Subject: Small machine for shaping nigiri rice

Hello,

We supply sushi counters, canteens and caterers. Many of them shape rice by hand because the machines on offer are too big for their counters. We want a portable automatic nigiri rice-ball machine that turns cooked sushi rice into oblong balls of 18 g, 1,200 an hour. One filling should take 1 kg of rice. We expect to sell 300 a year.

It has to fit in a space 200 mm wide, 380 mm deep and 400 mm high, everything included. It should weigh no more than 7.5 kg, as staff carry it between shelf and counter. It needs a proper grip that takes a 75 N upward pull.

It runs from our standard adapter: 24 V DC, 3 A, with a 5.5 × 2.1 mm barrel plug. The running rating is 13 W.

Cooks pick the balls up one at a time, so at least two should be waiting. If nobody takes them, the machine must pause, and carry on by itself once there is room. Rice differs from day to day, so the cook must be able to set how firmly it is packed, without tools.

Everything that touches rice must be fit for food and come off without tools for washing. The rest is wiped down in a normal indoor kitchen, never hosed. Opening the machine on the rice side must stop it, and closing it again must not restart it. With everything closed, fingers should not be able to reach moving parts that can crush them.

We need to build it for 900 dollars or less, and we can put no more than 10,000 dollars into tooling. How and where the pieces are made is up to you.

Regards,
Product manager, counter equipment

The designer's answer:

**One ball every three seconds**

At 1,200 an hour I have 3 s a ball, and a 1 kg filling gives about 55. A ram in a mould would have to fill, close, open and eject in that time, with at least two reciprocating motions and a gate. Two rollers with six pockets each do the same by turning 60 degrees, so I choose rollers.

Their tips are 50 mm across on 48 mm centres. The 2 mm overlap cuts the ball off the rice column. The tips pass through each other because both are grooved like combs: 25 + 22.5 = 47.5 mm leaves 0.5 mm. I estimate 19 cm³ for a pair of facing pockets, which suits 18 g; rice must confirm it.

Above them, two pairs of 40 mm ribbed rollers feed the rice through gaps of 62 and then 28 mm. For each ball the lower pair turns 80 degrees and offers 28 × 53 × 27.9 mm = 41 cm³, over twice what the pockets take. Fixed gearing would therefore jam, and gearing it down to match would leave no hardness setting. I drive each pair through a slipping torque unit: a loose gear squeezed between cork linings by a spring. The spring rate is 70,000 × 1.6⁴ / (8 × 14.4³ × 2.5) = 7.7 N/mm. A knob with four marks, 2 mm apart, sets the lower unit from 15 to 61 N. At the top mark, with cork at 0.4, it slips at 2 × 0.4 × 61 × 11.9 mm = 0.58 N m.

That pushes with 0.58 / 0.02 = 29 N, or 20 kPa in the column. The lower feed roller passes the forming tips at 6 mm, so grains would escape sideways. An HDPE guide on each side closes the channel, 1 mm clear of the rollers.

**Which way the rollers lie**

With the rollers across the machine, the roller plates, rollers, gears and motor in line take 211 mm, already over the 200 mm width. I lay them fore and aft, with the drive behind a stainless bulkhead. The balls drop behind the front cover, and a turntable brings them out under its lip.

**One motor for seven shafts and a table**

Separate motors for forming, feeding and table would need three gearboxes and timing between them. The cost aim settles it: one bought 36 mm gearmotor, 9 rpm and 2 N m.

An 18-tooth pinion drives two meshing 48-tooth forming gears, which gives 3.4 rpm and 2 × 48/18 × 0.95 = 5.1 N m. I estimate 2 N m for forming. The slipping units add (0.44 + 0.58) × 48/36 = 1.36 N m, and the table about 0.3. That is 3.7 N m, and I set 5 N m as the load case.

The board limits the motor to 0.7 A, or 7.1 N m at the rollers. A jam at one tip is then 7.1 / 0.025 = 284 N. At the roller's front end, the worst place, it puts about 200 MPa in the 10 mm forming shaft's circlip groove and up to 284 × 44.5 / 48 = 263 MPa at its pin holes, while annealed 303 stainless may yield at about 190. The front 6800 bearing takes 284 × 102.2 / 35 = 829 N, about its static rating or over, for the 0.3 s before the relay drops. So before release these shafts need a stronger stainless steel and their front bearings a higher static rating, or the current limit must come down. Such a jam is then still to be tested. The 8 mm feed shafts stay under 100 MPa, even at their pin holes: the torque units slip first, which leaves 29 × 49 / 18.3 = 78 MPa.

The pinion's tooth load at the limit is 2.8 / 0.009 = 311 N. It runs in its own two bearings and is turned through a cross pin in a slot, so the gearbox gives torque only and the motor comes out from behind.

Mitre gears and a stock 2GT belt on 60- and 40-tooth pulleys turn the table: 60 × 1.5 = 90 degrees a ball, so four places.

**Two plates that hold the centres**

The roller, clutch and pinion shafts run in two milled plates, 10 and 8 mm thick, held 30 mm apart by four spigoted spacers. The plates hold about 300 cm³. In steel they would add 300 × 5.2 g = 1.6 kg and break the mass limit, so they are 6061 aluminium, with every bearing seat bored from one side.

**Made 300 a year**

A mould for one side wall, 326 mm tall, could use up the tooling money, so nothing is injection moulded. The side walls are routed from 4 mm ABS. The front and back covers are vacuum-formed, which asks for draft and generous corners: 21 mm radii on an 18 mm deep front, and 5 degrees on the 37 mm dish over the motor.

Pan, bulkhead, roof and frame are laser-cut and folded. The aluminium hopper is folded, welded at its corners and then PTFE-coated. Shafts, studs and rods are turned, and gears are hobbed. The rollers are HDPE bar, turned and milled, and all four feed rollers are alike. The forming rollers' pin slots are broached right through, so a 3 mm HDPE plug is then welded into each front and faced flush. The shafts end 1 mm behind it. Bearings, seals, belt, pulleys, mitre gears, sensors and plugs are bought.

**Stopping, and staying stopped**

Magnets in the front cover and lid hold two reed switches closed, in series. They feed the relay and both sensors, so an open guard stops the motor in two ways. The relay pulls in only at switch-on, so closing a guard does not restart the machine.

One optical sensor sees a full table. A notched disc then parks the rollers, with three balls out, and taking the one in front of the sensor starts them again.

No cable crosses a moving joint. The cover switch's lead runs back through its own post, and the lid switch's wires lie in a groove in the right wall. Only leads that can change places harmlessly share a plug type.

**Building and washing**

The drive is built up on the front plate, closed with the rear plate, and lowered onto the pan. Roof, rear frame, walls and rods follow. Board, upright shaft, belt and motor go in from behind, then deck, feet and back cover. The rice side goes on last, and comes off by hand: lid, hopper, front cover, two thumb nuts, front roller plate, rollers, guides, rear roller plate and table.

**Check against the brief**

The model does not yet include the changes required before release: it still has the rear grip and the forming shafts, bearings and current limit described above, and it lacks the hood and its third guard switch.

- Rate: to be tested. 9 × 18/48 × 6 × 60 = 1,215 an hour at the motor's rated speed is only 1% over, less than such motors vary, so a least speed under load must be agreed with the motor's maker.
- 18 g: to be tested with rice.
- 1 kg filling: met. The hopper holds about 2 litres, and loose rice at 0.6 kg/l needs 1.7.
- Size: met, 173.6 mm over the rod caps, 340 deep with the handle, 350 high, against 200, 380 and 400.
- Mass: nominally 6 kg; my estimate by pieces is 6.7 kg. Within 7.5 either way, but the new grip, the hood and its switch come on top; to be weighed with them.
- A proper grip for 75 N: missed, as the machine does not hang level from it, and the pull is still to be tested. The handle's legs see 75 × 51.2 / 2 / 92 mm³ = 21 MPa, but I have not worked out the flex of the frame behind them. The grip is at the back, so the other hand goes under the deck. Lifted by one hand, the machine tips forward and its loose lid can fall, so before release the grip must become a folding bail above the centre of mass; its pivots, strength and folded size are to be worked out.
- Supply: the inlet fits the plug. Power is to be tested: at the motor's full rating it is 24 × 0.57 = 13.7 W, 0.7 over; at 3.7 N m it should be less. If it still exceeds 13 W, the gearmotor must be a more efficient one.
- Balls waiting and pause: met, with three. Restart: partly met, as only taking the ball in front of the sensor restarts it. Taking another one leaves it paused. Filling any other gap takes a second motor for the table, so I ask the buyer: can staff take the left-hand ball first?
- Firmness without tools: the setting is met, four marks under a pull-off cap, for about 5 to 20 kPa. How much that changes the ball is to be tried with rice.
- Food contact and washing: met by layout for the pieces that hold, guide or carry rice. The forming shafts and their pins stay in place. Rice would reach them through open roller bores, so a plug closes each bore and its pin slots at the front. Whether mash creeps to the shafts from behind, through the 0.5 mm between rollers and rear roller plate, is to be tried with rice. Material certificates are to be collected.
- Wiped, not hosed: met for a damp cloth, with lip seals on the roller shafts and sealant round the deck. The body is not splash-proof.
- Guards: met for opening and restarting.
- Fingers: missed. The outlet is 26.5 mm high, which the 21 mm ball needs. The nearest pinch is 50 mm above its lip, and a finger hooked upward can reach it. I forbid that in the manual, and before release a lift-out hood under the rollers, open only where the ball drops, must stop the motor through a third guard switch when a finger moves it, even one that a roller drags sideways against the edge of that opening. Its travel in the 8 mm between lip and roller tips must be worked out and tried with a test finger.
- 900 dollars and 10,000 for tooling: not costed. Both sums must be worked out from quotes before release. The single motor, stock belt drive, shared rollers and lack of injection moulds serve them.

design.py (build123d, millimetres) builds the pieces and their assembly, and ends with product, the parts list, where each made piece names the folder of its shop programs. Its other words: bodies: what moves as one, the first standing still; joins: how the copies of a body hold; joints: a tree, each at 0 in the pose drawn; holds_by: the pair that keeps a setting, or hand, or load; flexible: thin and springy; stops: copies that meet at the end of a range; couples: gears, screws, belts and cables; springs: their two ends; cables: drawn only; order: each copy with the way it comes from, and how far; show: about six seconds of the product at work; in_place: wound, tied or threaded where it sits; carries: the load of its use; yearly: how many are made in a year; spec: the ratings, loads, sizes and flows of such a product; drives: what moves each axis; tools: tool points with their payload. Part 1 of 4:

FILE: design.py
"""Portable nigiri rice-ball former, 18 g, 1200 balls an hour.

x runs across, y to the back from the front edge of the side walls, z up from the bench.
One gearmotor turns the forming rollers. The left forming shaft drives the turntable through
mitre gears and a belt; the right one drives the four feed rollers through gears and two slipping torque units.
"""
from math import acos, asin, atan2, cos, degrees, dist, pi, radians, sin, sqrt, tan

from build123d import *


# ---------------------------------------------------------------- sizes: housing
WIDTH, LENGTH, HEIGHT = 170, 340, 350
SHEET, BEND_R = 1.2, 1.5                       # pan, bulkhead and roof
WALL, DEPTH, WALL_EDGE_R = 4, 200, 1           # side walls
HALF = WIDTH / 2 - SHEET
INNER = HALF - WALL
CREST_Y, CREST_Z, TOP_R = 120, 348, 385        # the arc along the top of the walls
FOOT_H, FOOT_D, FOOT_TIP_D, FOOT_WEB = 22, 27, 24, 4.5
FLOOR = FOOT_H + SHEET
TABLE_Y = -3
FLANGE_TOP, FLANGE_END = 39, 184
PAN_EDGE_R = 0.3                               # the pan's cut edges are brushed round
FLANGE_SCREWS_Y, BASE_SCREW_Z = (12, 88, 164), 30.5
WALL_SCREW_Y, WALL_SCREWS_Z = 69, (130, 188)
ROD_D, NECK_D, CROSS_ROD = 8, 6, (8, 319)      # the front cover hangs in two necks of the cross rod
WALL_SCREWS = [CROSS_ROD] + [(WALL_SCREW_Y, z) for z in WALL_SCREWS_Z]
TIE_ROD_Y, CAP_D, CAP_H, CAP_PINS = 93, 14, 3, 7
SWITCH_Y, SWITCH_Z, SWITCH_OPENING = 140, 89, (35, 56, 6)
SWITCH_PLATE, SWITCH_T, SWITCH_BODY, SWITCH_SCREWS = (48, 66), 1.5, (13.8, 28.4), 44
SWITCH_X = INNER - 2.5                         # outer face of the switch plate
ROCKER_THROW = 24

COVER_WALL, COVER_DEPTH, COVER_R, COVER_GAP = 2.5, 18, 21, 0.5
OUTLET_Z, LIP_Z, LIP_R, LEDGE_Z, LEDGE_R = 79, 108, 6, 323.5, 3.5
WINDOW, WINDOW_Z, PANE_LAP, PANE_T = (108, 112, 12), 188, 3, 2
NOTCH, LABEL, LABEL_X = (34, 24, 8), (18, 7, 0.5), 38
HOOK_T, HOOK_X, HOOK_PLAY, HOOK_LEAN = 6, 56, 0.75, 5    # hooks inside the front cover; their slots lean, and draw it in as it drops
CATCH_T, CATCH_X, CATCH_PLAY = 8, WINDOW[0] / 2 + PANE_LAP + 0.1, 0.5    # its catches drop behind the thumb nuts
LID_T, LID_R, LID_CREST_Y, LID_END, LID_HALF = 3, 410, 114, 196.5, INNER - 0.5
STRIP, STRIP_Y = (140, 8, 5), 23               # locates the lid in the hopper

DECK_TOP, DECK_SKIN, DECK_POCKET_R, SKIRT_R, DECK_THREAD, DECK_EDGE_R = 40, 3, 58, 80, 11.5, 1.5
COLLAR_D, COLLAR_BORE, COLLAR_H, DECK_HOLE_D = 32, 25, 3.5, 29    # water collar round the spindle
BEAD, DRAIN_D, DRAINS = 2, 6, [(side * 48, 66) for side in (1, -1)]    # sealant round the deck, and drains in the pan under it
TABLE_D, TABLE_T, TABLE_Z, SQUARE = 156, 10, 42.5, 15
BALL, BALL_ORBIT, TABLE_TURN = (53, 25, 21), 50, 30

BACK_T, BACK_SPLIT_Z, BACK_FLANGE_Z = 3, 232, 46   # the back of the housing
BACK_Y = DEPTH - BACK_T
DISH, DISH_Z, DISH_DRAFT, DISH_R = (116, 100, 37), 106, 5, 6    # the back cover is dished over the motor
KNOB_HOLE_D, KNOB_CAP = 34, (38, 30, 20)           # the knob stands out through it, under a pull-off cap
COVER_SCREWS = [(side * 69, 140) for side in (1, -1)]
HANDLE_D, HANDLE_SPAN, HANDLE_Z, HANDLE_R = 10, 96, 286, 28    # carrying handle
HANDLE_OUT = LENGTH - (HALF - TABLE_Y) - BACK_Y - HANDLE_D / 2
HANDLE_LEGS, WALL_TOP_SCREWS = ([(side * x, HANDLE_Z) for side in (1, -1)] for x in (HANDLE_SPAN / 2, 22))

# ---------------------------------------------------------------- sizes: frame
BULKHEAD_Y, TAB_Z, TAB_END_Y = 77, 110, 61
BELT_NOTCH = (-39, 13, 37)
FRONT_Y, FRONT_T, BAY, REAR_T = BULKHEAD_Y + SHEET, 10, 30, 8
BAY_Y = FRONT_Y + FRONT_T
REAR_Y = BAY_Y + BAY
REAR_BACK = REAR_Y + REAR_T
PLATE_TOP, FRONT_BOTTOM, ARCH_Z, LEG_W, LOBE_R = 230, 90, 54, 11, 10
PLATE_HEAD = [(72, 179, 6), (64, 188, 8), (64, 221, 8), (38, PLATE_TOP, 8), (21, PLATE_TOP, 3), (14, 209, 6)]
FRONT_WINDOW, REAR_WINDOW = [(51, 130, 5.5), (51, 147, 5.5), (20, 147, 5.5), (20, 179, 5.5)], [(51, 127, 5.5), (51, 140, 5.5)]
FRAME_T, FRAME_TOP, FRAME_OPENING = 2.5, 305, (60, 218)
FRAME_Y = BACK_Y - FRAME_T
RAIL_W, RAIL_H = 16, 15
RAIL_X, RAIL_TOP = INNER - RAIL_W / 2, FLOOR + RAIL_H
RAIL_SCREW_Y, LEG_Y = 105, REAR_Y + REAR_T / 2
FEET = [(side * x, y) for x, y in ((66, -12), (RAIL_X, 179)) for side in (1, -1)]
DECK_SCREWS = [(side * 69, 58) for side in (1, -1)]
SPACERS = [(side * 64, z) for z in (100, 150) for side in (1, -1)]
BULKHEAD_SCREWS, POSTS = SPACERS[:2], SPACERS[2:]    # no post stands within 25 of the forming rollers' tips (ISO 13854, finger)
BRACKET_SCREW = (SPACERS[0][0], 66)
THUMB_NUT = (10, 6.5, 20, 11.5)                # DIN 466 M5: collar and its height, head, whole height
POST_D, POST_FLATS, POST_STUDS, SPACER_D, SPIGOT_D, SPIGOT_L = 10, 8, (14, 13), 14, 8, 7.5
ROOF_SCREW_X, ROOF_FLANGE_Z, BACK_SCREWS = 28, 250, [(side * 60, 242) for side in (1, -1)]
ROOF_SCREWS = [(side * ROOF_SCREW_X, y) for y in (FRONT_Y + FRONT_T / 2, LEG_Y) for side in (1, -1)]

# ---------------------------------------------------------------- sizes: rice path
ROLLER_L, ROLLER_PLATE_T, ROLLER_PLAY, ROLLER_PLATE_HALF = 53, 5, 0.5, 72
ROLLER_BACK = BULKHEAD_Y - ROLLER_PLATE_T - ROLLER_PLAY
ROLLER_Y = ROLLER_BACK - ROLLER_L
CHANNEL_Y, CHANNEL_BOTTOM, CHANNEL_TOP = ROLLER_Y - ROLLER_PLAY, 87, 231
FEED_D, FEED_RIBS, FEED_CORE_D, FEED_GROOVE, FEED_BORE_L = 40, 12, 37, (20, 28, 12), 42
FORM_D, POCKETS, POCKET_R, RIDGE_END = 50, 6, 8, 8
RIDGE_T, POCKET_LIP = 3, 0.7                           # between their ends the pockets deepen, so that a pair holds the 19 cm3 of a ball
ROLLER_PLUG = (20, 3)                                  # closes the bore and the pin slots of a forming roller at the front
COMB_PITCH, COMB_W, COMB_D, COMBS = 8, 5.2, 45, 7      # the overlapping tips pass through each other
PIN_D, HUB_HOLE, SLOT_W, SLOT_DEPTH = 3, 3.1, 3.2, 8     # solid pins are m6 in H7; gears take spring pins, and their hubs are drilled clear
FEED_PIN, FORM_PIN, FEED_PIN_Y = 14, 18, 67.5
FORM_PINS_Y = [ROLLER_Y + ROLLER_L / 2 + 12 * (k - 1.5) for k in range(4)]    # four pins share a forming roller's slot: 11 MPa at the current limit
GUIDE_GAP, GUIDE_WALL, GUIDE_R, GUIDE_EDGE_R = 1, 5, 6.5, 0.5    # a guide on each side closes the channel between and outside the rollers
GUIDE_LIPS_X, GUIDE_SHOE, GUIDE_HOOD = (17, 34), 40, 77          # its two scraper lips, and the angles where it ends on the forming and the upper feed roller
GUIDE_PEG, PEG_D, PEG_L, PEG_PLAY = (51, 182), 6, 3.5, 0.1       # it slides on a post, and a peg in each roller plate keeps it from turning
GUIDE_PEGS = [(side * GUIDE_PEG[0], GUIDE_PEG[1]) for side in (1, -1)]
HOPPER_T, HOPPER_R, HOPPER_HALF, THROAT_HALF = 1, 1.5, 79, 50      # hopper
HOPPER_SLOPE, HOPPER_FOOT_Y, HOPPER_END, COAT = 42, 73.5, 180, 0.08
HOPPER_NOSE_Y = CROSS_ROD[0] + ROD_D / 2 + 0.3         # its sides stop against the cross rod
TIE_ROD = (TIE_ROD_Y, CHANNEL_TOP + (TIE_ROD_Y - HOPPER_FOOT_Y) * tan(radians(HOPPER_SLOPE)) - ROD_D / 2 / cos(radians(HOPPER_SLOPE)))

# ---------------------------------------------------------------- sizes: drive
# pinion, forming, relay and mitre gears, and the gear studs, run in food-grade grease (NSF H1); the torque units and the knob stay dry
MODULE, BACKLASH = 1, 0.08
FORM_TEETH, PINION_TEETH, FEED_TEETH, RELAY_TEETH = 48, 18, 36, 30
BELT_PITCH, BELT_W, BELT_T, BELT_CORD = 2, 6, 0.65, 0.25         # 2GT
LARGE_TEETH, SMALL_TEETH, BELT_L = 60, 40, 410
PULLEY_W, PULLEY_L, LARGE_HUB, SMALL_HUB = 8.5, 16, 25, 20       # stock pulleys: over the flanges, overall, hubs
MITRE_MODULE, MITRE_TEETH, MITRE_FACE, MITRE_SEAT, MITRE_HUB = 1.25, 20, 6, 22, 20
# bore, outside, width, seal outside, circlip groove, circlip band, circlip thickness
SMALL = (8, 16, 5, 14, 7.6, 1.5, 0.8)          # bearing 688, DIN 471 8
LARGE = (10, 19, 5, 17, 9.6, 1.8, 1)           # bearing 6800, DIN 471 10
PINION_FRONT, PINION_REAR = (6, 13, 5, 11), (15, 24, 5, 22)      # bearings 686 and 6802, and the way behind each seat
CLIP_LUG, CLIP_PLAY = 3, 0.1
TIGHT, NOSE_TIGHT, EASY = 0.009, 0.006, 0.01   # bearings are pressed on their shafts (m5), and slide into their seats (H7)
SLIP, FLAT, LEAD_IN, SEAL_W = 0.04, 0.5, 0.5, 4


def meeting(a, from_a, b, from_b):
    """The axis that lies so far from a and from b, to the left of the line between them."""
    span = dist(a, b)
    angle = atan2(b[1] - a[1], b[0] - a[0]) + acos((span**2 + from_a**2 - from_b**2) / (2 * span * from_a))
    return a[0] + from_a * cos(angle), a[1] + from_a * sin(angle)


BELT_STRAIGHT, BELT_STEP = BELT_L - BELT_PITCH * (LARGE_TEETH + SMALL_TEETH) / 2, BELT_PITCH * (LARGE_TEETH - SMALL_TEETH) / pi
BELT_SPAN = (BELT_STRAIGHT + sqrt(BELT_STRAIGHT**2 - 2 * BELT_STEP**2)) / 4
FEED_MESH = MODULE * FEED_TEETH
FORM_Z, LOWER_X, LOWER_Z, UPPER_X = 112, 34, 162, 51
CLUTCH_X, FORM_X = FEED_MESH / 2, MODULE * FORM_TEETH / 2
CLUTCH_Z = LOWER_Z + sqrt(FEED_MESH**2 - (LOWER_X - CLUTCH_X) ** 2)
UPPER_Z = CLUTCH_Z + sqrt(FEED_MESH**2 - (UPPER_X - CLUTCH_X) ** 2)
CLUTCH, IDLER = (CLUTCH_X, CLUTCH_Z), (-CLUTCH_X, CLUTCH_Z)
FORMING = [(FORM_X, FORM_Z), (-FORM_X, FORM_Z)]
FEED = [(LOWER_X, LOWER_Z), (-LOWER_X, LOWER_Z), (UPPER_X, UPPER_Z), (-UPPER_X, UPPER_Z)]
MOTOR = (FORM_X, FORM_Z - MODULE * (FORM_TEETH + PINION_TEETH) / 2)
RELAY_MESH, RELAY_ANGLE = MODULE * (FORM_TEETH + RELAY_TEETH) / 2, 110
FIRST_RELAY = (FORM_X + RELAY_MESH * cos(radians(RELAY_ANGLE)), FORM_Z + RELAY_MESH * sin(radians(RELAY_ANGLE)))
RELAYS = [FIRST_RELAY, meeting(FIRST_RELAY, MODULE * RELAY_TEETH, CLUTCH, MODULE * (RELAY_TEETH + FEED_TEETH) / 2)]
UPRIGHT = (-FORM_X, TABLE_Y + sqrt(BELT_SPAN**2 - FORM_X**2))

FEED_SHAFT_Y, FORM_SHAFT_Y, CLUTCH_SHAFT_Y = 32, 22.5, 83          # front ends
PULLEY_Z = FLOOR + 2.5
PULLEY_SCREW = (PULLEY_W + PULLEY_L) / 2
FORM_GEAR_W, FORM_HUB, HUB_L = 8, 22, 7
FORM_GEAR_BACK, RELAY_BACK = REAR_Y - 1.5, REAR_Y - 3.5
FORM_GEAR_Y = FORM_GEAR_BACK - FORM_GEAR_W - HUB_L
FORM_TIMING = 90 / FORM_TEETH                  # a quarter pitch, so that one gear serves both shafts
PINION_W, PINION_SHANK, PINION_TAIL, PINION_BORE_L, PINION_SLOT = 10, 8, 9.4, 15, 4
PINION_Y = REAR_Y - PINION_W
PINION_NOSE = PINION_Y - BAY_Y - CLIP_PLAY      # from the teeth to the front bearing
MITRE_Y = UPRIGHT[1] - MITRE_SEAT
FORM_SHAFT_END = MITRE_Y + 12.5
GEAR_W, GEAR_GAP, FEED_HUB, GEAR_PIN_Y = 6, 8, 18, 159
UPPER_GEAR_Y, LOWER_GEAR_Y = GEAR_PIN_Y - GEAR_GAP / 2 - GEAR_W, GEAR_PIN_Y + GEAR_GAP / 2
GEARS_END = LOWER_GEAR_Y + GEAR_W
STUD_D, END_PLAY = 12, 0.15
IDLER_STUD = (UPPER_GEAR_Y - END_PLAY - REAR_BACK, GEARS_END + END_PLAY - REAR_BACK)    # from the plate: shoulder, circlip
RELAY_STUD = (REAR_Y - RELAY_BACK - END_PLAY, REAR_Y - RELAY_BACK + GEAR_W + END_PLAY)
LINING = (30, 16, 1)
CUP_L, CUP_FLOOR, CUP_D, CUP_BORE, CUP_PIN, CUP_STEP = 20, 5, 26, 22, 12, (16.6, 3)
CUPS_Y = (UPPER_GEAR_Y - LINING[2], GEARS_END + LINING[2])
SPRING_D, SPRING_WIRE, SPRING_COILS, SPRING_FREE, SPRING_FITTED = 16, 1.6, 2.5, 19, 13
SEAT_WASHER = (16, 8.4, 1.6)
SEAT_Y = CUPS_Y[0] - CUP_FLOOR - SPRING_FITTED - SEAT_WASHER[2]
KNOB_Y = CUPS_Y[1] + CUP_FLOOR + SPRING_FITTED                   # set to mark 3
KNOB_THREAD, KNOB_BARREL, KNOB_HEAD, MARK_STEP, RING_L = 6, (19, 15), (26, 6), 2, 10
KNOB_STOP_Y = KNOB_Y - MARK_STEP
KNOB_CLIP_Y = KNOB_Y + KNOB_BARREL[1] + KNOB_HEAD[1] + 2 * MARK_STEP
KNOB_CLIP = (3.2, 7, 0.6)                      # DIN 6799 3.2
DISC_D, DISC_T, DISC_HUB, DISC_NOTCH = 28, 2, (18, 8), (4, 10)
PARK_ANGLE = 20                                # a notch meets the sensor so far after the pockets face, so a full table stops with its first ball in front of the outlet
BLOCK_W, BLOCK_DEPTH, BLOCK_H = 44, 37, 34
BLOCK_SCREWS, BLOCK_DOWELS = [(17, 17), (-17, 17)], [(-17, 27), (17, 7)]    # across, up
UPRIGHT_TOP = FORM_Z - MITRE_SEAT + 12.5
HOUSING_Z, HOUSING_D, HOUSING_FLANGE = 9, 22, (45, 3.3)
TIGHTEN, SLACKEN = 1, 5                        # the spindle slides so far forward and back, to set and change the belt
HOUSING_TOP = FLOOR - 0.5
HOUSING_SCREWS = [(sx * 16, sy * 6) for sx in (1, -1) for sy in (1, -1)]
SPINDLE_Z, HUB_Z, TANG_H, TANG_D = HOUSING_Z - 2.5, TABLE_Z - 0.5, 3, 19.4
HUB_D, HUB_H, HUB_BORE_L, HUB_GUTTER = 40, 4.5, 6.3, (14, 37, 2.5)    # the table's hub reaches over the collar like an umbrella
SPINDLE_PIN_Z, TABLE_RECESS = HUB_Z + SLOT_W / 2, (HUB_D + 1, HUB_Z + HUB_H - TABLE_Z)
GEARBOX, MOTOR_CAN, MOTOR_PILOT, MOTOR_PCD, MOTOR_SHAFT_L = (36, 44), (29, 47), 22, 28, 16
MOTOR_SCREWS = [(MOTOR_PCD / 2 * cos(radians(a)), MOTOR_PCD / 2 * sin(radians(a))) for a in range(45, 360, 90)]
MOUNT, MOUNT_WAY, MOUNT_RECESS = (46, 36, 4), 17, 2.3    # the motor comes out from behind with its mount, and leaves the pinion in its bearings
MOUNT_SCREWS, MOUNT_DOWELS = [(sx * 18, sy * 13.5) for sx in (1, -1) for sy in (1, -1)], [(19.5, 0), (-19.5, 0)]
MOTOR_Y = REAR_BACK + MOUNT[2]
MOTOR_PIN_Y = REAR_Y + PINION_TAIL - PINION_SLOT / 2
MOTOR_RPM, MOTOR_RATED, MOTOR_AMPS, LIMIT_AMPS = 9, 2, 0.5, 0.7
MOTOR_PEAK = MOTOR_RATED * LIMIT_AMPS / MOTOR_AMPS       # what the board's current limit lets through; the gearbox bears 4 N m

# ---------------------------------------------------------------- sizes: electrics
EYE_SLOT, EYE_SLOT_X, EYE = (76, 16), -22, (-51, 65)             # dark window of the table sensor
EYE_LAP, EYE_BACK, EYE_L = 5, 4, 34
REED, REED_Y, REED_D, REED_L = (62, 174), CHANNEL_Y - ROLLER_PLATE_T, 6, 20    # cover switch
REED_SPIGOT, MAGNET, MAGNET_CAP, MAGNET_POCKET = 9, (5, 5), (9, 13.5), 12
LID_REED, LID_REED_Y, LID_REED_TOP, LID_MAGNET_X = (2.7, 15), 56, 338, 72      # lid switch, potted with its wires in a groove of the right wall
GROOVE_W, GROOVE_DEPTH, LID_WIRE = 3, 2.5, 1.1
GROOVE = [(LID_REED_Y, LID_REED_TOP), (LID_REED_Y, 312), (106, 262), (106, 212)]
GROOVE_X = INNER + GROOVE_DEPTH - LID_REED[0] / 2
FORK_X = FORM_X + DISC_D / 2 + 5.5                               # roller sensor
FORK_SCREWS = [(FORK_X, FORM_Z + side * 9) for side in (1, -1)]
INLET = (48, 36.5)                                               # at the back
BOARD, BOARD_AT, BOARD_Z = (54, 56, 1.6), (33, 156), FLOOR + 8
BOARD_HOLES = [(sx * 23, sy * 24) for sx in (1, -1) for sy in (1, -1)]
TIE_T, TIE_W, TERMINAL_X = 1, 2.5, 10                            # cable ties
SPACER_TIE_Y, MOTOR_TIE_Y = BAY_Y + 17.5, MOTOR_Y + 80
TIED_X, TIED_DROP = SPACER_D / 2 + 1.2, 11.5                     # where the leads lie on the spacer, and under the motor
# JST series: pitch, then for the socket and for the plug in it: length beyond the end pins, width, height above the board
SERIES = {"PH": (2, (3.9, 4.5, 6), (2.8, 3.4, 8)), "XH": (2.5, (4.9, 5.75, 7), (3.2, 4.1, 9.8)), "VH": (3.96, (3.9, 8.5, 9.4), (3.9, 6.8, 16.5))}
# series and ways; only leads that can change places without harm (the two guards, the two sensors) share a plug
INLET_PLUG, SWITCH_PLUG, MOTOR_PLUG, GUARD_PLUG, SENSOR_PLUG = ("XH", 4), ("VH", 2), ("XH", 2), ("PH", 2), ("XH", 3)
# reference: x and y on the board, plug
SOCKETS = {"J1": (16, 11.6, INLET_PLUG), "J2": (19, -4.5, SWITCH_PLUG), "J3": (2, -22, GUARD_PLUG), "J7": (12, -22, GUARD_PLUG),
           "J6": (-7, 21, MOTOR_PLUG), "J4": (-19, 15, SENSOR_PLUG), "J5": (20, -13, SENSOR_PLUG)}
PIN_ROW, VH_HOLE_D = 0.55, 1.7                                   # the pins stand so far off a socket's middle; holes for the VH socket's posts
SWITCH_WIRE, SWITCH_WIRE_X = 1.7, 50                             # the power switch's two wires, and where they turn down

PITCH = {3: 0.5, 4: 0.7, 5: 0.8, 6: 1, 12: 1}
CLEAR, SUNK = {3: 3.4, 4: 4.5, 5: 5.5}, {3: 6.8, 4: 9}
CLINCH = {3: (4.2, 6.3, 1.5), 4: (5.4, 7.9, 2)}                  # shank, body, height
BASE = (Align.CENTER, Align.CENTER, Align.MIN)
CUT = Mode.SUBTRACT


# ---------------------------------------------------------------- sketches and cutters
def rounded(*corners):
    """A polygon of corners (x, y) or (x, y, radius)."""
    with BuildSketch() as sketch:
        with BuildLine():
            Polyline([c[:2] for c in corners], close=True)
        make_face()
        for x, y, radius in (c for c in corners if len(c) == 3):
            fillet(sketch.vertices().sort_by_distance((x, y, 0))[0], radius)
    return sketch.sketch


def symmetric(*corners):
    """The same, from its right half."""
    return rounded(*corners, *[(-c[0], *c[1:]) for c in reversed(corners)])


def half_section(*corners):
    """The section of a turned piece, from corners (diameter, z) or (diameter, z, chamfer)."""
    with BuildSketch() as sketch:
        with BuildLine():
            Polyline([(c[0] / 2, c[1]) for c in corners], close=True)
        make_face()
        for d, z, size in (c for c in corners if len(c) == 3):
            chamfer(sketch.vertices().sort_by_distance((d / 2, z, 0))[0], size)
    return Plane.XZ * sketch.sketch


def bent(line, thickness=SHEET, radius=BEND_R):
    """The section of a bent sheet along the corners of its middle line."""
    with BuildSketch() as sketch:
        with BuildLine():
            FilletPolyline(line, radius=radius + thickness / 2)
        trace(line_width=thickness)
    return sketch.sketch


def groove(d, root, z, width):
    """Corners of a circlip groove, going up a shaft."""
    return (d, z), (root, z), (root, z + width), (d, z + width)


def tapped(d, depth):
    """Corners of a blind tapped hole from its mouth inward: thread, tap drill and point."""
    core, bottom = d - PITCH[d], depth + 2 * PITCH[d]
    return (d, 0), (d, depth), (core, depth), (core, bottom), (0, bottom + 0.3 * core)


def tapped_hole(d, depth):
    with BuildPart() as hole:
        revolve(half_section((0, 0), *tapped(d, depth)), Axis.Z)
    return hole.part


def drilled_hole(d, depth):
    with BuildPart() as hole:
        revolve(half_section((0, 0), (d, 0), (d, depth), (0, depth + 0.3 * d)), Axis.Z)
    return hole.part


def seat(d, length, depth=0, through=0):
    """A bore from z = 0 upward with a lead-in at each end; it may narrow at a shoulder."""
    shoulder, far = ((d, depth), (through, depth)) if through else (), through or d
    with BuildPart() as hole:
        revolve(half_section((0, 0), (d + 2 * LEAD_IN, 0), (d, LEAD_IN), *shoulder, (far, length - LEAD_IN), (far + 2 * LEAD_IN, length), (0, length)), Axis.Z)
    return hole.part


def into(origin, direction):
    """The place of a cutter or a fastener whose z points that way."""
    return Location(Plane(origin, z_dir=direction))


def polar(radius, angle):
    return radius * cos(angle), radius * sin(angle)


def about(centre, places):
    return [(centre[0] + x, centre[1] + y) for x, y in places]


def gear_outline(teeth):
    """Involute teeth of 20 degrees, the first on +x."""
    pitch = MODULE * teeth / 2
    base, root, tip = pitch * cos(radians(20)), pitch - 1.25 * MODULE, pitch + MODULE
    involute = lambda r: tan(acos(base / r)) - acos(base / r)
    half = lambda r: (pi * MODULE / 2 - BACKLASH) / (2 * pitch) + involute(pitch) - involute(max(r, base))
    start = max(root, base)
    with BuildSketch() as sketch:
        with BuildLine():
            for k in range(teeth):
                at = 2 * pi * k / teeth
                for side in (-1, 1):
                    ThreePointArc(*[polar(r, at + side * half(r)) for r in (start, pitch, tip)])
                    if start > root:
                        Line(polar(root, at + side * half(root)), polar(start, at + side * half(root)))
                ThreePointArc(*[polar(tip, at + side * half(tip)) for side in (-1, 0, 1)])
                ThreePointArc(polar(root, at + half(root)), polar(root, at + pi / teeth), polar(root, at + 2 * pi / teeth - half(root)))
        make_face()
    return sketch.sketch


def wall_top(y):
    return CREST_Z - TOP_R + sqrt(TOP_R**2 - (y - CREST_Y) ** 2)


def under_lid(y):
    return HEIGHT - LID_R + sqrt((LID_R - LID_T) ** 2 - (y - LID_CREST_Y) ** 2)


# ---------------------------------------------------------------- housing
def side_wall(switch):
    """Drawn in the side view: x is the depth, y the height, and z = WALL the outside."""
    low, ramp = FLOOR + BEND_R, FLANGE_END + 1
    with BuildPart() as wall:
        with BuildSketch() as side:
            with BuildLine():
                Polyline((0, wall_top(0)), (0, DECK_TOP + 4), (TABLE_Y, DECK_TOP), (TABLE_Y, low), (ramp, low),
                         (ramp + low - FOOT_H, FOOT_H), (DEPTH, FOOT_H), (DEPTH, wall_top(DEPTH)))
                ThreePointArc((DEPTH, wall_top(DEPTH)), (CREST_Y, CREST_Z), (0, wall_top(0)))
            make_face()
            for corner, radius in (((0, DECK_TOP + 4), 6), ((ramp, low), 4), ((DEPTH, wall_top(DEPTH)), 3)):
                fillet(side.vertices().sort_by_distance(corner)[0], radius)
            if switch:
                with Locations((SWITCH_Y, SWITCH_Z)):
                    RectangleRounded(*SWITCH_OPENING, mode=CUT)
        extrude(amount=WALL)
        fillet(wall.faces().sort_by(Axis.Z)[-1].edges(), WALL_EDGE_R)
        with Locations((0, 0, WALL)):
            with Locations(WALL_SCREWS):
                CounterSinkHole(CLEAR[4] / 2, SUNK[4] / 2, counter_sink_angle=90)
            with Locations(TIE_ROD):
                Hole(CLEAR[4] / 2)
            with Locations([(y, BASE_SCREW_Z) for y in FLANGE_SCREWS_Y]):
                Hole(CLEAR[3] / 2)
    return wall.part


def wall_groove():
    """The bed of the lid switch and its wires, down into the drive bay."""
    with BuildSketch() as bed:
        with BuildLine():
            FilletPolyline(GROOVE, radius=10)
        trace(line_width=GROOVE_W)
        with Locations(GROOVE[0], GROOVE[-1]):
            Circle(GROOVE_W / 2)
    return bed.sketch


def make_right_wall():
    with BuildPart() as wall:
        add(side_wall(switch=True))
        extrude(wall_groove(), amount=GROOVE_DEPTH, dir=(0, 0, 1), mode=CUT)
    return wall.part


def make_left_wall():
    with BuildPart() as wall:
        add(side_wall(switch=False))
        mirror(about=Plane.XY, mode=Mode.REPLACE)
    return wall.part


LEDGE_SLOPE = atan2(wall_top(0) - LEDGE_Z, COVER_DEPTH)
LIP_SLOPE = atan2(COVER_DEPTH - COVER_WALL, LIP_Z - OUTLET_Z)
LEDGE = Plane((0, 0, wall_top(0)), x_dir=(1, 0, 0), z_dir=(0, -sin(LEDGE_SLOPE), cos(LEDGE_SLOPE)))


def cover_body(inset, back):
    """The front cover as a solid, so far inside its skin and drawn on to y = back."""
    front = inset - COVER_DEPTH
    ledge = lambda y: wall_top(0) + y * tan(LEDGE_SLOPE) - inset / cos(LEDGE_SLOPE)
    lip = lambda y: LIP_Z - (y + COVER_DEPTH - inset / cos(LIP_SLOPE)) / tan(LIP_SLOPE)
    centre, radius, draft = (HALF - COVER_R, COVER_R - COVER_DEPTH), COVER_R - inset, radians(3)
    leave = (centre[0] + radius * cos(draft), centre[1] - radius * sin(draft))
    with BuildPart() as body:
        with BuildSketch():
            with BuildLine():
                Line((0, front), (centre[0], front))
                RadiusArc((centre[0], front), leave, -radius)
                Polyline(leave, (leave[0] + (back - leave[1]) * tan(draft), back), (0, back))
                mirror(about=Plane.YZ)
            make_face()
        extrude(amount=HEIGHT)
        side = rounded((front - 5, ledge(front - 5)), (front - 5, lip(front - 5)), (back, lip(back)), (back, ledge(back)))
        extrude(Plane.YZ * side, amount=WIDTH, both=True, mode=Mode.INTERSECT)
        for face, size in ((-1, LEDGE_R), (0, LIP_R)):
            rim = body.faces().sort_by(Axis.Z)[face].edges()
            fillet([e for e in rim if e.center().Y < back - 0.1], size - inset)
    return body.part


def notch_outline():
    """The finger notch under the lid, drawn on past the edge of the ledge."""
    return symmetric((NOTCH[0] / 2 + 2.5, 4), (NOTCH[1] / 2, -NOTCH[2], 3))


def label_seats():
    with BuildSketch() as seats:
        with Locations((LABEL_X, -COVER_DEPTH / 2), (-LABEL_X, -COVER_DEPTH / 2)):
            RectangleRounded(*LABEL[:2], 2.1)
    return seats.sketch


def make_front_cover():
    with BuildPart() as cover:
        add(cover_body(0, 3))
        add(cover_body(COVER_WALL, 6), mode=CUT)
        split(bisect_by=Plane.XZ.offset(COVER_GAP))
        split(bisect_by=Plane.XY.offset(OUTLET_Z))
        with BuildSketch(Plane.XZ):
            with Locations((0, WINDOW_Z)):
                RectangleRounded(*WINDOW)
        extrude(amount=COVER_DEPTH + 1, mode=CUT)
        extrude(LEDGE * notch_outline(), amount=COVER_WALL + 1, both=True, mode=CUT)
        extrude(LEDGE * label_seats(), amount=-LABEL[2], mode=CUT)
    return cover.part


def make_pane():
    with BuildPart() as pane:
        with BuildSketch():
            RectangleRounded(WINDOW[0] + 2 * PANE_LAP, WINDOW[1] + 2 * PANE_LAP, WINDOW[2] + PANE_LAP)
        extrude(amount=PANE_T)
    return pane.part


def make_cover_hook():
    """Drawn in the side view, about the cross rod."""
    front, jaw = COVER_WALL - COVER_DEPTH - CROSS_ROD[0], NECK_D / 2 + 0.3
    ledge = lambda x: wall_top(0) + (x + CROSS_ROD[0]) * tan(LEDGE_SLOPE) - (COVER_WALL + 0.3) / cos(LEDGE_SLOPE) - CROSS_ROD[1]
    with BuildPart() as hook:
        extrude(rounded((front, -20), (-jaw - 2, -7), (8, -7, 1), (8, 8.5, 4), (-4, 8.5), (-CROSS_ROD[0], ledge(-CROSS_ROD[0])),
                        (front, ledge(front), 2)), amount=HOOK_T, dir=(0, 0, 1))
        with BuildSketch():
            with Locations(about((0, NECK_D / 2 - jaw), [polar(5, radians(HOOK_LEAN - 90))])):
                SlotCenterToCenter(10, 2 * jaw, rotation=90 + HOOK_LEAN)
        extrude(amount=HOOK_T, mode=CUT)
    return hook.part


CATCH_END = REED_Y - CATCH_PLAY - 0.2


def make_cover_catch():
    """Drawn in the side view, about a post. Its finger drops behind the head of the thumb nut, and its end carries the cover's magnet."""
    collar, neck, head, _ = THUMB_NUT
    foot, face = COVER_WALL - COVER_DEPTH + 0.1, REED_Y - neck + CATCH_PLAY
    tip, under, magnet = collar / 2 + CATCH_PLAY, head / 2 + CATCH_PLAY, REED[1] - POSTS[0][1]
    with BuildPart() as catch:
        extrude(rounded((foot, under), (face, under, 0.5), (face, tip + 1.5), (face + 1.5, tip), (CATCH_END, tip, 1), (CATCH_END, magnet + 5, 1), (foot, magnet + 5)),
                amount=CATCH_T, dir=(0, 0, 1))
        with Locations(into((CATCH_END, magnet, CATCH_T / 2), (-1, 0, 0))):
            add(drilled_hole(MAGNET[0] + 0.1, MAGNET[1] + 1), mode=CUT)
    return catch.part


LID_START = asin(LID_CREST_Y / LID_R)
LID_ANGLE = degrees(LID_START + asin((LID_END - LID_CREST_Y) / LID_R))


def make_lid():
    """Its front edge lies along x; it curves down toward +y."""
    with BuildPart() as lid:
        with BuildSketch(Plane.XZ):
            Rectangle(2 * LID_HALF, LID_T, align=(Align.CENTER, Align.MIN))
        revolve(axis=Axis((0, 0, LID_T - LID_R), (-1, 0, 0)), revolution_arc=LID_ANGLE)
    return lid.part


def make_lid_strip():
    with BuildPart() as strip:
        with BuildSketch():
            RectangleRounded(*STRIP[:2], 3)
        extrude(amount=STRIP[2])
    return strip.part


def make_deck():
    """About the table's axis."""
    back, shoulder, side = BULKHEAD_Y - 0.4 - TABLE_Y, -1.6, INNER - 0.1
    with BuildPart() as deck:
        with BuildSketch(Plane.XY.offset(FOOT_H)) as plan:
            Circle(HALF)
            with Locations((0, shoulder)):
                Rectangle(WIDTH, WIDTH, align=(Align.CENTER, Align.MIN), mode=CUT)
                Rectangle(2 * side, back - shoulder, align=(Align.CENTER, Align.MIN))
            # room for the cutter beside the toes of the walls
            fillet([plan.vertices().sort_by_distance((s * side, shoulder, 0))[0] for s in (1, -1)], 2.1)
        extrude(amount=DECK_TOP - FOOT_H)
        fillet([e for e in deck.edges().group_by(Axis.Z)[-1] if e.center().Y < shoulder - 1], DECK_EDGE_R)
        with BuildSketch(Plane.XY.offset(FOOT_H)):       # the pan lies inside a skirt
            Circle(SKIRT_R)
            with Locations((0, shoulder - 2)):
                Rectangle(WIDTH, WIDTH, align=(Align.CENTER, Align.MIN))
        extrude(amount=SHEET, mode=CUT)
        with BuildSketch(Plane.XY.offset(FOOT_H)):       # room for the belt and the bulkhead's screws
            Circle(DECK_POCKET_R)
            Rectangle(2 * DECK_POCKET_R, WIDTH, align=(Align.CENTER, Align.MIN))
            with Locations((0, back - 4)):
                Rectangle(WIDTH, 10, align=(Align.CENTER, Align.MIN))
        extrude(amount=DECK_TOP - DECK_SKIN - FOOT_H, mode=CUT)
        Hole(DECK_HOLE_D / 2)
        for places, d in ((FEET[:2], 5), (DECK_SCREWS, 4)):
            with Locations([(x, y - TABLE_Y, FLOOR) for x, y in places]):
                add(tapped_hole(d, DECK_THREAD), mode=CUT)
        with Locations([into((s * side, FLANGE_SCREWS_Y[0] - TABLE_Y, BASE_SCREW_Z), (-s, 0, 0)) for s in (1, -1)]):
            add(tapped_hole(3, 8), mode=CUT)
    return deck.part


def make_collar():
    """z = 0 is the top of the deck."""
    spigot = DECK_HOLE_D - 0.1
    with BuildPart() as collar:
        revolve(half_section((COLLAR_BORE, -DECK_SKIN), (spigot, -DECK_SKIN, 0.4), (spigot, 0), (COLLAR_D, 0), (COLLAR_D, COLLAR_H, 0.5), (COLLAR_BORE, COLLAR_H)), Axis.Z)
    return collar.part


def make_deck_seal():
    """A cove of sealant along the walls and the bulkhead, and up the two corners between them."""
    with BuildPart() as bead:
        extrude(Plane.YZ * rounded((BULKHEAD_Y, DECK_TOP), (BULKHEAD_Y, DECK_TOP + BEAD), (BULKHEAD_Y - BEAD, DECK_TOP)), amount=INNER, dir=(1, 0, 0))
        extrude(Plane.XZ * rounded((INNER, DECK_TOP), (INNER, DECK_TOP + BEAD), (INNER - BEAD, DECK_TOP)), amount=BULKHEAD_Y, dir=(0, 1, 0))
        extrude(Plane.XY.offset(DECK_TOP) * rounded((INNER, BULKHEAD_Y), (INNER - BEAD, BULKHEAD_Y), (INNER, BULKHEAD_Y - BEAD)), amount=TAB_Z - 2 - DECK_TOP, dir=(0, 0, 1))
        mirror(about=Plane.YZ)
    return bead.part


def make_back_wall():
    """Drawn in the front view, as all upright plates are: y is the height, and z points forward."""
    with BuildPart() as wall:
        with BuildSketch():
            add(symmetric((INNER - 0.3, BACK_SPLIT_Z, 1), (INNER - 0.3, wall_top(DEPTH), 1)))
            with Locations(BACK_SCREWS + WALL_TOP_SCREWS):
                Circle(CLEAR[4] / 2, mode=CUT)
            with Locations(HANDLE_LEGS):                 # the handle stands on the frame
                Circle(HANDLE_D / 2 + 0.4, mode=CUT)
        extrude(amount=BACK_T)
    return wall.part


BACK_COVER_H = BACK_SPLIT_Z - BACK_FLANGE_Z - 1
BACK_COVER_Z = (BACK_SPLIT_Z + BACK_FLANGE_Z) / 2
KNOB_HOLE = (CLUTCH_X, BACK_COVER_Z - CLUTCH_Z)


def dish_body(inset, margin=0):
    """The back cover as a solid, so far inside its skin; z points to the back."""
    skin = COVER_WALL - inset
    with BuildPart() as body:
        with BuildSketch(Plane.XY.offset(skin)):
            with Locations((0, BACK_COVER_Z - DISH_Z)):
                RectangleRounded(DISH[0] - 2 * inset, DISH[1] - 2 * inset, 18 - inset)
        extrude(amount=DISH[2], taper=DISH_DRAFT)
        fillet(body.edges().group_by(Axis.Z)[-1], DISH_R + skin)
        with BuildSketch(Plane.XY.offset(skin)):
            Rectangle(2 * INNER - 1 + margin, BACK_COVER_H + margin)
        extrude(amount=-5)
        fillet(body.faces().filter_by(Axis.Z).sort_by(Axis.Z)[1].inner_wires()[0].edges(), 2 + inset)
    return body.part


def make_back_cover():
    with BuildPart() as cover:
        add(dish_body(0))
        add(dish_body(COVER_WALL, 4), mode=CUT)
        with Locations([(x, BACK_COVER_Z - z, COVER_WALL) for x, z in COVER_SCREWS]):
            Hole(2.5)
        with Locations(KNOB_HOLE):
            Hole(KNOB_HOLE_D / 2)
    return cover.part


def make_handle():
    half = HANDLE_SPAN / 2
    with BuildPart() as handle:
        with BuildLine(Plane.XZ):
            FilletPolyline((-half, 0), (-half, HANDLE_OUT), (half, HANDLE_OUT), (half, 0), radius=HANDLE_R)
        with BuildSketch():
            with Locations((-half, 0)):
                Circle(HANDLE_D / 2)
        sweep()
        with Locations((half, 0), (-half, 0)):
            add(tapped_hole(5, 14), mode=CUT)
    return handle.part


ROD_L, NECK_W = 2 * INNER, HOOK_T + 2 * HOOK_PLAY
NECKS = (INNER - HOOK_X - HOOK_T - HOOK_PLAY, INNER + HOOK_X - HOOK_PLAY)


def rod_between_walls(necks):
    with BuildPart() as rod:
        far, grooves = [(d, ROD_L - z) for d, z in tapped(4, 10)], [corner for z in necks for corner in groove(ROD_D, NECK_D, z, NECK_W)]
        revolve(half_section(*reversed(tapped(4, 10)), (ROD_D, 0, 0.4), *grooves, (ROD_D, ROD_L, 0.4), *far), Axis.Z)
    return rod.part


def make_tie_rod():
    return rod_between_walls(())


def make_cross_rod():
    return rod_between_walls(NECKS)


def make_rod_cap():
    with BuildPart() as cap:
        revolve(half_section((0, -12), (4, -12, 0.5), (4, -2), (3, -2), (3, 0), (CAP_D, 0), (CAP_D, CAP_H, 0.6), (0, CAP_H)), Axis.Z)
        with Locations((0, CAP_PINS / 2, CAP_H), (0, -CAP_PINS / 2, CAP_H)):     # for a pin spanner
            Hole(1.25)
    return cap.part


def make_switch_plate():
    with BuildPart() as plate:
        with BuildSketch():
            RectangleRounded(*SWITCH_PLATE, 3)
            Rectangle(SWITCH_BODY[0] + 0.2, SWITCH_BODY[1] + 0.2, mode=CUT)
            with GridLocations(0, SWITCH_SCREWS, 1, 2):
                Circle(CLEAR[3] / 2, mode=CUT)
        extrude(amount=SWITCH_T)
    return plate.part


def make_switch_bracket():
    """Drawn in the side view, about the switch; its foot turns in behind the rear bearing plate."""
    mid, inside = SWITCH_T / 2, SWITCH_X - 2 * SWITCH_T
    foot, holes = REAR_BACK + mid - SWITCH_Y, BRACKET_SCREW[0] - inside
    with BuildPart() as bracket:
        extrude(Plane.XZ * bent([(14, mid), (foot, mid), (foot, holes - 8)], SWITCH_T), amount=SWITCH_PLATE[1] / 2, both=True)
        fillet(bracket.edges().filter_by(Axis.Z).group_by(Axis.X)[-1] + bracket.edges().filter_by(Axis.X).group_by(Axis.Z)[0], 3)
        with BuildSketch():
            RectangleRounded(SWITCH_BODY[0] + 1.6, SWITCH_BODY[1] + 4, 1)
            with GridLocations(0, SWITCH_SCREWS, 1, 2):
                Circle(CLINCH[3][0] / 2)
        extrude(amount=SWITCH_T, mode=CUT)
        for (_, z), d in ((SPACERS[0], 5), (BRACKET_SCREW, 4)):
            with Locations(into((foot, z - SWITCH_Z, holes), (1, 0, 0))):
                Cylinder(CLEAR[d] / 2, 2 * SWITCH_T, mode=CUT)
    return bracket.part

# ---------------------------------------------------------------- frame
def make_base_pan(brushed=True):
    mid, edge, rear = SHEET / 2, HALF - BEND_R, BACK_Y - BEND_R
    with BuildPart() as pan:
        with BuildSketch():
            with Locations((0, TABLE_Y)):
                Circle(SKIRT_R - 0.5)
            add(symmetric((edge, TABLE_Y), (edge, FLANGE_END), (INNER - 0.5, FLANGE_END), (INNER - 0.5, rear)))
        extrude(amount=SHEET)
        for s in (1, -1):
            section = bent([(s * (edge - 1), mid), (s * (HALF + mid), mid), (s * (HALF + mid), FLANGE_TOP - FOOT_H)])
            extrude(Plane.XZ.offset(-TABLE_Y) * section, amount=FLANGE_END - TABLE_Y, dir=(0, 1, 0))
        fillet(pan.edges().filter_by(Axis.X).group_by(Axis.Z)[-1], 4)
        extrude(Plane.YZ * bent([(rear - 1, mid), (BACK_Y + mid, mid), (BACK_Y + mid, BACK_FLANGE_Z - FOOT_H)]), amount=INNER - 0.5, both=True)
        if brushed:
            skin = pan.faces().filter_by(lambda face: face.area > mid * face.outer_wire().length)    # all but the cut faces
            fillet([e for e in pan.edges() if sum(e in face.edges() for face in skin) == 1], PAN_EDGE_R)
        with BuildSketch():
            for places, d in (
                (FEET, CLEAR[5]),
                (DECK_SCREWS + [(s * RAIL_X, y) for s in (1, -1) for y in (RAIL_SCREW_Y, LEG_Y)], CLEAR[4]),
                (about((0, TABLE_Y), HOUSING_SCREWS), CLINCH[3][0]),
                (about(BOARD_AT, BOARD_HOLES), CLEAR[3]),
                (DRAINS, DRAIN_D),
            ):
                with Locations(places):
                    Circle(d / 2)
            with Locations((0, TABLE_Y + (SLACKEN - TIGHTEN) / 2)):
                SlotCenterToCenter(SLACKEN + TIGHTEN, HOUSING_D + 0.3, rotation=90)
        extrude(amount=SHEET, mode=CUT)
        with BuildSketch(Plane.YZ):
            with Locations([(y, BASE_SCREW_Z - FOOT_H) for y in FLANGE_SCREWS_Y]):
                Circle(CLEAR[3] / 2)
        extrude(amount=WIDTH, both=True, mode=CUT)
        with BuildSketch(Plane.XZ.offset(-DEPTH)):
            with Locations([(s * RAIL_X, BASE_SCREW_Z - FOOT_H) for s in (1, -1)]):
                Circle(CLEAR[4] / 2)
            with Locations((INLET[0], INLET[1] - FOOT_H)):
                Circle(4.1)
        extrude(amount=BACK_T, mode=CUT)
    return pan.part


def make_rail():
    """Along y from the bulkhead, standing on z = 0."""
    length, mid = FRAME_Y - FRONT_Y, BASE_SCREW_Z - FLOOR
    with BuildPart() as rail:
        Box(RAIL_W, length, RAIL_H, align=(Align.CENTER, Align.MIN, Align.MIN))
        for y, d in ((RAIL_SCREW_Y, 4), (LEG_Y, CLEAR[4]), (FEET[2][1], 5)):
            with Locations((0, y - FRONT_Y)):
                Hole(d / 2)
        with Locations([into((0, y - FRONT_Y, mid), (1, 0, 0)) for y in FLANGE_SCREWS_Y[1:]]):
            Hole(1.5)
        with Locations(into((0, 0, mid), (0, 1, 0))):
            add(tapped_hole(3, 6), mode=CUT)
        with Locations(into((0, length, mid), (0, -1, 0))):
            add(tapped_hole(4, 8), mode=CUT)
    return rail.part


def make_bulkhead():
    """The lip seals pass through its holes, so they are changed from the front once the rollers' pins are pushed out."""
    mid, top, root = SHEET / 2, PLATE_TOP + SHEET, INNER - SHEET - BEND_R
    with BuildPart() as bulkhead:
        with BuildSketch():
            add(symmetric((INNER - 0.1, FLOOR), (INNER - 0.1, TAB_Z - 2), (root - 1.5, TAB_Z - 2, 0.8), (root - 1.5, TAB_Z, 0.8), (root, TAB_Z), (root, top)))
            add(rounded((BELT_NOTCH[0], 0), (BELT_NOTCH[1], 0), (*BELT_NOTCH[1:], 2), (BELT_NOTCH[0], BELT_NOTCH[2], 2)), mode=CUT)
            with Locations((EYE_SLOT_X, EYE[1])):
                RectangleRounded(*EYE_SLOT, 6, mode=CUT)
            for places, d in ((FEED, SMALL[3] + 2 * LEAD_IN), (FORMING, LARGE[3] + 2 * LEAD_IN), (SPACERS, CLEAR[5]), ([REED], REED_SPIGOT + 0.3),
                              ([(s * RAIL_X, BASE_SCREW_Z) for s in (1, -1)], CLEAR[3])):
                with Locations(places):
                    Circle(d / 2, mode=CUT)
        extrude(amount=SHEET)
        for s in (1, -1):
            tab = bent([(s * (root - 0.5), mid), (s * (INNER - mid), mid), (s * (INNER - mid), FRONT_Y - TAB_END_Y)])
            extrude(Plane.XZ.offset(-TAB_Z) * tab, amount=top - TAB_Z, dir=(0, 1, 0))
        fillet(bulkhead.edges().filter_by(Axis.X).group_by(Axis.Z)[-1], 3)
        with BuildSketch(Plane.YZ):
            with Locations([(z, FRONT_Y - WALL_SCREW_Y) for z in WALL_SCREWS_Z]):
                Circle(CLINCH[4][0] / 2)
        extrude(amount=WIDTH, both=True, mode=CUT)
    return bulkhead.part


def make_front_bearing_plate():
    """Each roller's bore takes a bearing from behind and a lip seal in front of it; a lobe below carries the pinion."""
    left, right, low = MOTOR[0] - LOBE_R, MOTOR[0] + LOBE_R, MOTOR[1] - LOBE_R
    with BuildPart() as plate:
        with BuildSketch():
            add(rounded((left, FRONT_BOTTOM + 8, 5.5), (left, low, LOBE_R - 0.5), (right, low, LOBE_R - 0.5), (right, FRONT_BOTTOM, 5.5), (72, FRONT_BOTTOM, 8), *PLATE_HEAD,
                        *[(-x, z, r) for x, z, r in reversed(PLATE_HEAD)], (-72, FRONT_BOTTOM, 8), (-56, FRONT_BOTTOM, 8), (-44, FRONT_BOTTOM + 8, 8)))
            add(symmetric(*FRONT_WINDOW), mode=CUT)
        extrude(amount=FRONT_T)
        for places, size in ((FEED + [CLUTCH], SMALL), (FORMING, LARGE), ([MOTOR], PINION_FRONT)):
            with Locations(places):
                add(seat(size[1] + EASY, FRONT_T, *size[2:4]), mode=CUT)
        for places, d in ((SPACERS, SPIGOT_D), ([REED], REED_SPIGOT)):
            with Locations(places):
                add(seat(d, FRONT_T), mode=CUT)
        with Locations([into((s * ROOF_SCREW_X, PLATE_TOP, FRONT_T / 2), (0, -1, 0)) for s in (1, -1)]):
            add(tapped_hole(4, 8), mode=CUT)
    return plate.part


BLOCK_AT = (UPRIGHT[0], ARCH_Z)
REAR_SPIGOTS = SPACERS + RELAYS + [IDLER, EYE]
REAR_DOWELS = about(BLOCK_AT, BLOCK_DOWELS) + about(MOTOR, MOUNT_DOWELS)
REAR_THREADS = ((about(BLOCK_AT, BLOCK_SCREWS) + about(MOTOR, MOUNT_SCREWS) + [BRACKET_SCREW], 4), (FORK_SCREWS, 3))


def make_rear_bearing_plate():
    outer, inner = RAIL_X + LEG_W / 2, RAIL_X - LEG_W / 2
    with BuildPart() as plate:
        with BuildSketch():
            add(symmetric((inner - 6, ARCH_Z, 6), (inner, ARCH_Z - 8, 6), (inner, RAIL_TOP), (outer, RAIL_TOP), (outer, ARCH_Z - 4, 4), (72, ARCH_Z + 1, 6), *PLATE_HEAD))
            add(symmetric(*REAR_WINDOW), mode=CUT)
        extrude(amount=REAR_T)
        for places, size in ((FEED + [CLUTCH], SMALL), (FORMING, LARGE), ([MOTOR], PINION_REAR)):
            with Locations([into((*p, REAR_T), (0, 0, -1)) for p in places]):
                add(seat(size[1] + EASY, REAR_T, *size[2:4]), mode=CUT)
        with Locations(REAR_SPIGOTS):
            add(seat(SPIGOT_D, REAR_T), mode=CUT)
        for places, d in (*REAR_THREADS, (REAR_DOWELS, PIN_D)):
            with Locations(places):
                Hole(d / 2)
        for x, z, way, depth in ((ROOF_SCREW_X, PLATE_TOP, -1, 8), (RAIL_X, RAIL_TOP, 1, 10)):
            with Locations([into((s * x, z, REAR_T / 2), (0, way, 0)) for s in (1, -1)]):
                add(tapped_hole(4, depth), mode=CUT)
    return plate.part


def make_spacer():
    end, spigot = BAY + SPIGOT_L, SPIGOT_D - 0.03
    with BuildPart() as spacer:
        revolve(half_section(*[(d, z - SPIGOT_L) for d, z in reversed(tapped(5, 11))], (spigot, -SPIGOT_L, 0.4), (spigot, 0), (SPACER_D, 0, 0.4),
                             (SPACER_D, BAY, 0.4), (spigot, BAY), (spigot, end, 0.4), *[(d, end - z) for d, z in tapped(5, 11)]), Axis.Z)
    return spacer.part


POST_L = BULKHEAD_Y - CHANNEL_Y


def make_post():
    """Its rear stud draws the bulkhead onto a spacer; the front one takes the roller plate and a thumb nut."""
    front, rear = -POST_STUDS[0], POST_L + POST_STUDS[1]
    with BuildPart() as post:
        revolve(half_section((0, front), (5, front, 0.6), (5, -2), (3.8, -2), (3.8, 0), (POST_D, 0, 0.5), (POST_D, POST_L, 0.3),
                             (3.8, POST_L), (3.8, POST_L + 2), (5, POST_L + 2), (5, rear, 0.6), (0, rear)), Axis.Z)
        with GridLocations(0, POST_FLATS + 4, 1, 2):
            Box(POST_D, 4, 6, align=BASE, mode=CUT)
    return post.part


def make_roof():
    """Closes the drive bay under the hopper."""
    mid = SHEET / 2
    with BuildPart() as roof:
        extrude(Plane.YZ * bent([(FRONT_Y + 0.2, mid), (FRAME_Y - mid, mid), (FRAME_Y - mid, ROOF_FLANGE_Z - PLATE_TOP)]), amount=INNER - 0.3, both=True)
        fillet(roof.edges().filter_by(Axis.Y).group_by(Axis.Z)[-1], 3)
        with Locations(ROOF_SCREWS):
            Hole(CLEAR[4] / 2)
        with Locations([into((x, FRAME_Y, z - PLATE_TOP), (0, 1, 0)) for x, z in BACK_SCREWS]):
            Cylinder(CLINCH[4][0] / 2, 2 * SHEET, mode=CUT)
    return roof.part


def make_rear_frame():
    """Carries the handle and the back cover; its top turns forward as a rest for the hopper."""
    low, mid, root, half = FLOOR + BEND_R + 0.2, FRAME_T / 2, FRAME_TOP - 2 * FRAME_T, FRAME_OPENING[0]
    reach = BACK_Y - floor_y(FRAME_TOP + COAT)
    with BuildPart() as frame:
        with BuildSketch():
            add(symmetric((*FRAME_OPENING, 12), (FRAME_OPENING[0], low, 1), (INNER - 0.3, low, 1), (INNER - 0.3, ROOF_FLANGE_Z + 5, 10), (half, HANDLE_Z + 4, 10), (half, root)))
            for places, d in ((BACK_SCREWS + [(s * RAIL_X, BASE_SCREW_Z) for s in (1, -1)], CLEAR[4]), (COVER_SCREWS + WALL_TOP_SCREWS, CLINCH[4][0]),
                              (HANDLE_LEGS, CLEAR[5])):
                with Locations(places):
                    Circle(d / 2, mode=CUT)
        extrude(amount=FRAME_T)
        extrude(Plane.YZ * bent([(root - 1, mid), (FRAME_TOP - mid, mid), (FRAME_TOP - mid, reach)], FRAME_T, FRAME_T), amount=half, both=True)
        fillet(frame.edges().filter_by(Axis.Y).group_by(Axis.Z)[-1], 5)
    return frame.part


# ---------------------------------------------------------------- rice path
def roller_plate(holes):
    with BuildPart() as plate:
        with BuildSketch():
            add(symmetric((ROLLER_PLATE_HALF, CHANNEL_BOTTOM, 5), (ROLLER_PLATE_HALF, CHANNEL_TOP, 3)))
            for places, d in holes + [([REED], POST_D + 0.5)]:
                with Locations(places):
                    Circle(d / 2, mode=CUT)
        extrude(amount=ROLLER_PLATE_T)
    return plate.part


def make_rear_roller_plate():
    """Slips over the posts, the heads of the bulkhead's screws, and the shafts with their pins."""
    return roller_plate([(POSTS, POST_D + 0.3), (BULKHEAD_SCREWS, 11), (FEED, FEED_PIN + 1.5), (FORMING, FORM_PIN + 1.5), (GUIDE_PEGS, PEG_D)])


def make_front_roller_plate():
    return roller_plate([(POSTS, CLEAR[5]), (GUIDE_PEGS, PEG_D + 0.5)])


GUIDE_BORES = [(POSTS[0], POST_D + 0.2), (REED, POST_D + 1)]


def make_rice_guide():
    """Its lips strip the feed rollers, its shoe always covers a ridge of the forming roller, and its hood reaches up to the hopper.
    z = 0 is its middle; turned end for end, it serves the left side."""
    feed, form, (lower_lip, upper_lip) = FEED_D / 2 + GUIDE_GAP, FORM_D / 2 + GUIDE_GAP, GUIDE_LIPS_X
    under, hood = POSTS[0][1] - POST_D / 2 - GUIDE_WALL, feed + GUIDE_WALL / 2
    heel = (FORM_X + (under - FORM_Z) / tan(radians(GUIDE_SHOE)), under)
    waist = (ROLLER_PLATE_HALF, UPPER_Z - sqrt((feed + GUIDE_WALL) ** 2 - (ROLLER_PLATE_HALF - UPPER_X) ** 2))
    with BuildPart() as guide:
        with BuildSketch() as profile:
            add(rounded(FORMING[0], heel, (ROLLER_PLATE_HALF, under, GUIDE_R), waist, FEED[2], (upper_lip, UPPER_Z), (upper_lip, LOWER_Z), (lower_lip, LOWER_Z), (lower_lip, FORM_Z)))
            with BuildLine(mode=Mode.PRIVATE):
                arc = CenterArc(FEED[2], hood, -90, 90 + GUIDE_HOOD)
            SlotArc(arc, GUIDE_WALL)
            for axis, radius in ((FORMING[0], form), (FEED[0], feed), (FEED[2], feed)):
                with Locations(axis):
                    Circle(radius, mode=CUT)
            fillet(profile.vertices().filter_by(lambda v: round(v.X, 3) in GUIDE_LIPS_X), GUIDE_EDGE_R)
            for corner, radius in ((heel, GUIDE_R), (waist, GUIDE_R), (*about(FORMING[0], [polar(form, radians(GUIDE_SHOE))]), 2)):
                fillet(profile.vertices().sort_by_distance(corner)[0], radius)
        extrude(amount=ROLLER_L / 2, both=True)
        with Locations(GUIDE_PEG):
            Cylinder((PEG_D - PEG_PLAY) / 2, ROLLER_L + 2 * PEG_L)
        chamfer([guide.edges().sort_by(Axis.Z)[end] for end in (0, -1)], LEAD_IN)
        for axis, d in GUIDE_BORES:
            with Locations((*axis, -ROLLER_L / 2)):
                add(seat(d, ROLLER_L), mode=CUT)
    return guide.part


def make_feed_roller():
    """z = 0 is its front face. Twelve ribs stand between shallow flutes."""
    inner, outer, depth = FEED_GROOVE
    bore, floor = SMALL[0] + 0.1, ROLLER_L - FEED_BORE_L
    with BuildPart() as roller:
        revolve(half_section((0, 0), (FEED_D, 0), (FEED_D, ROLLER_L), (bore, ROLLER_L, 0.6), (bore, floor), (0, floor - 0.3 * bore)), Axis.Z)
        with BuildSketch():
            with PolarLocations(FEED_CORE_D / 2 + 12, FEED_RIBS, 180 / FEED_RIBS):
                Circle(12)
        extrude(amount=ROLLER_L, mode=CUT)
        with BuildSketch():
            Circle(outer / 2)
            Circle(inner / 2, mode=CUT)
        extrude(amount=depth, mode=CUT)
        with BuildSketch(Plane.XY.offset(ROLLER_L)):
            SlotOverall(FEED_PIN + SLOT_W + 0.4, SLOT_W, rotation=90)
        extrude(amount=-SLOT_DEPTH, mode=CUT)
    return roller.part


def comb_grooves(hand):
    """From and to, along the roller. The two hands are half a pitch apart."""
    count = COMBS - hand
    middles = [ROLLER_L / 2 + (k - (count - 1) / 2) * COMB_PITCH for k in range(count)]
    return [(z - COMB_W / 2, z + COMB_W / 2) for z in middles]


def pocket_centre(ridge):
    """How far out the middle of a pocket's round floor lies, between ridges of that thickness."""
    return (ridge / 2 + POCKET_R) / sin(pi / POCKETS)


def pocket(ridge, start, end):
    """A pocket on +x with round ends; its flanks are parallel to the ridges."""
    apex, (x, y) = pocket_centre(ridge), polar(FORM_D / 4, pi / POCKETS)
    with BuildPart() as room:
        extrude(Plane.XY.offset(start + POCKET_R) * rounded((apex, 0), (apex + x, -y), (apex + x, y)), amount=end - start - 2 * POCKET_R, dir=(0, 0, 1))
        offset(amount=POCKET_R)
    return room.part
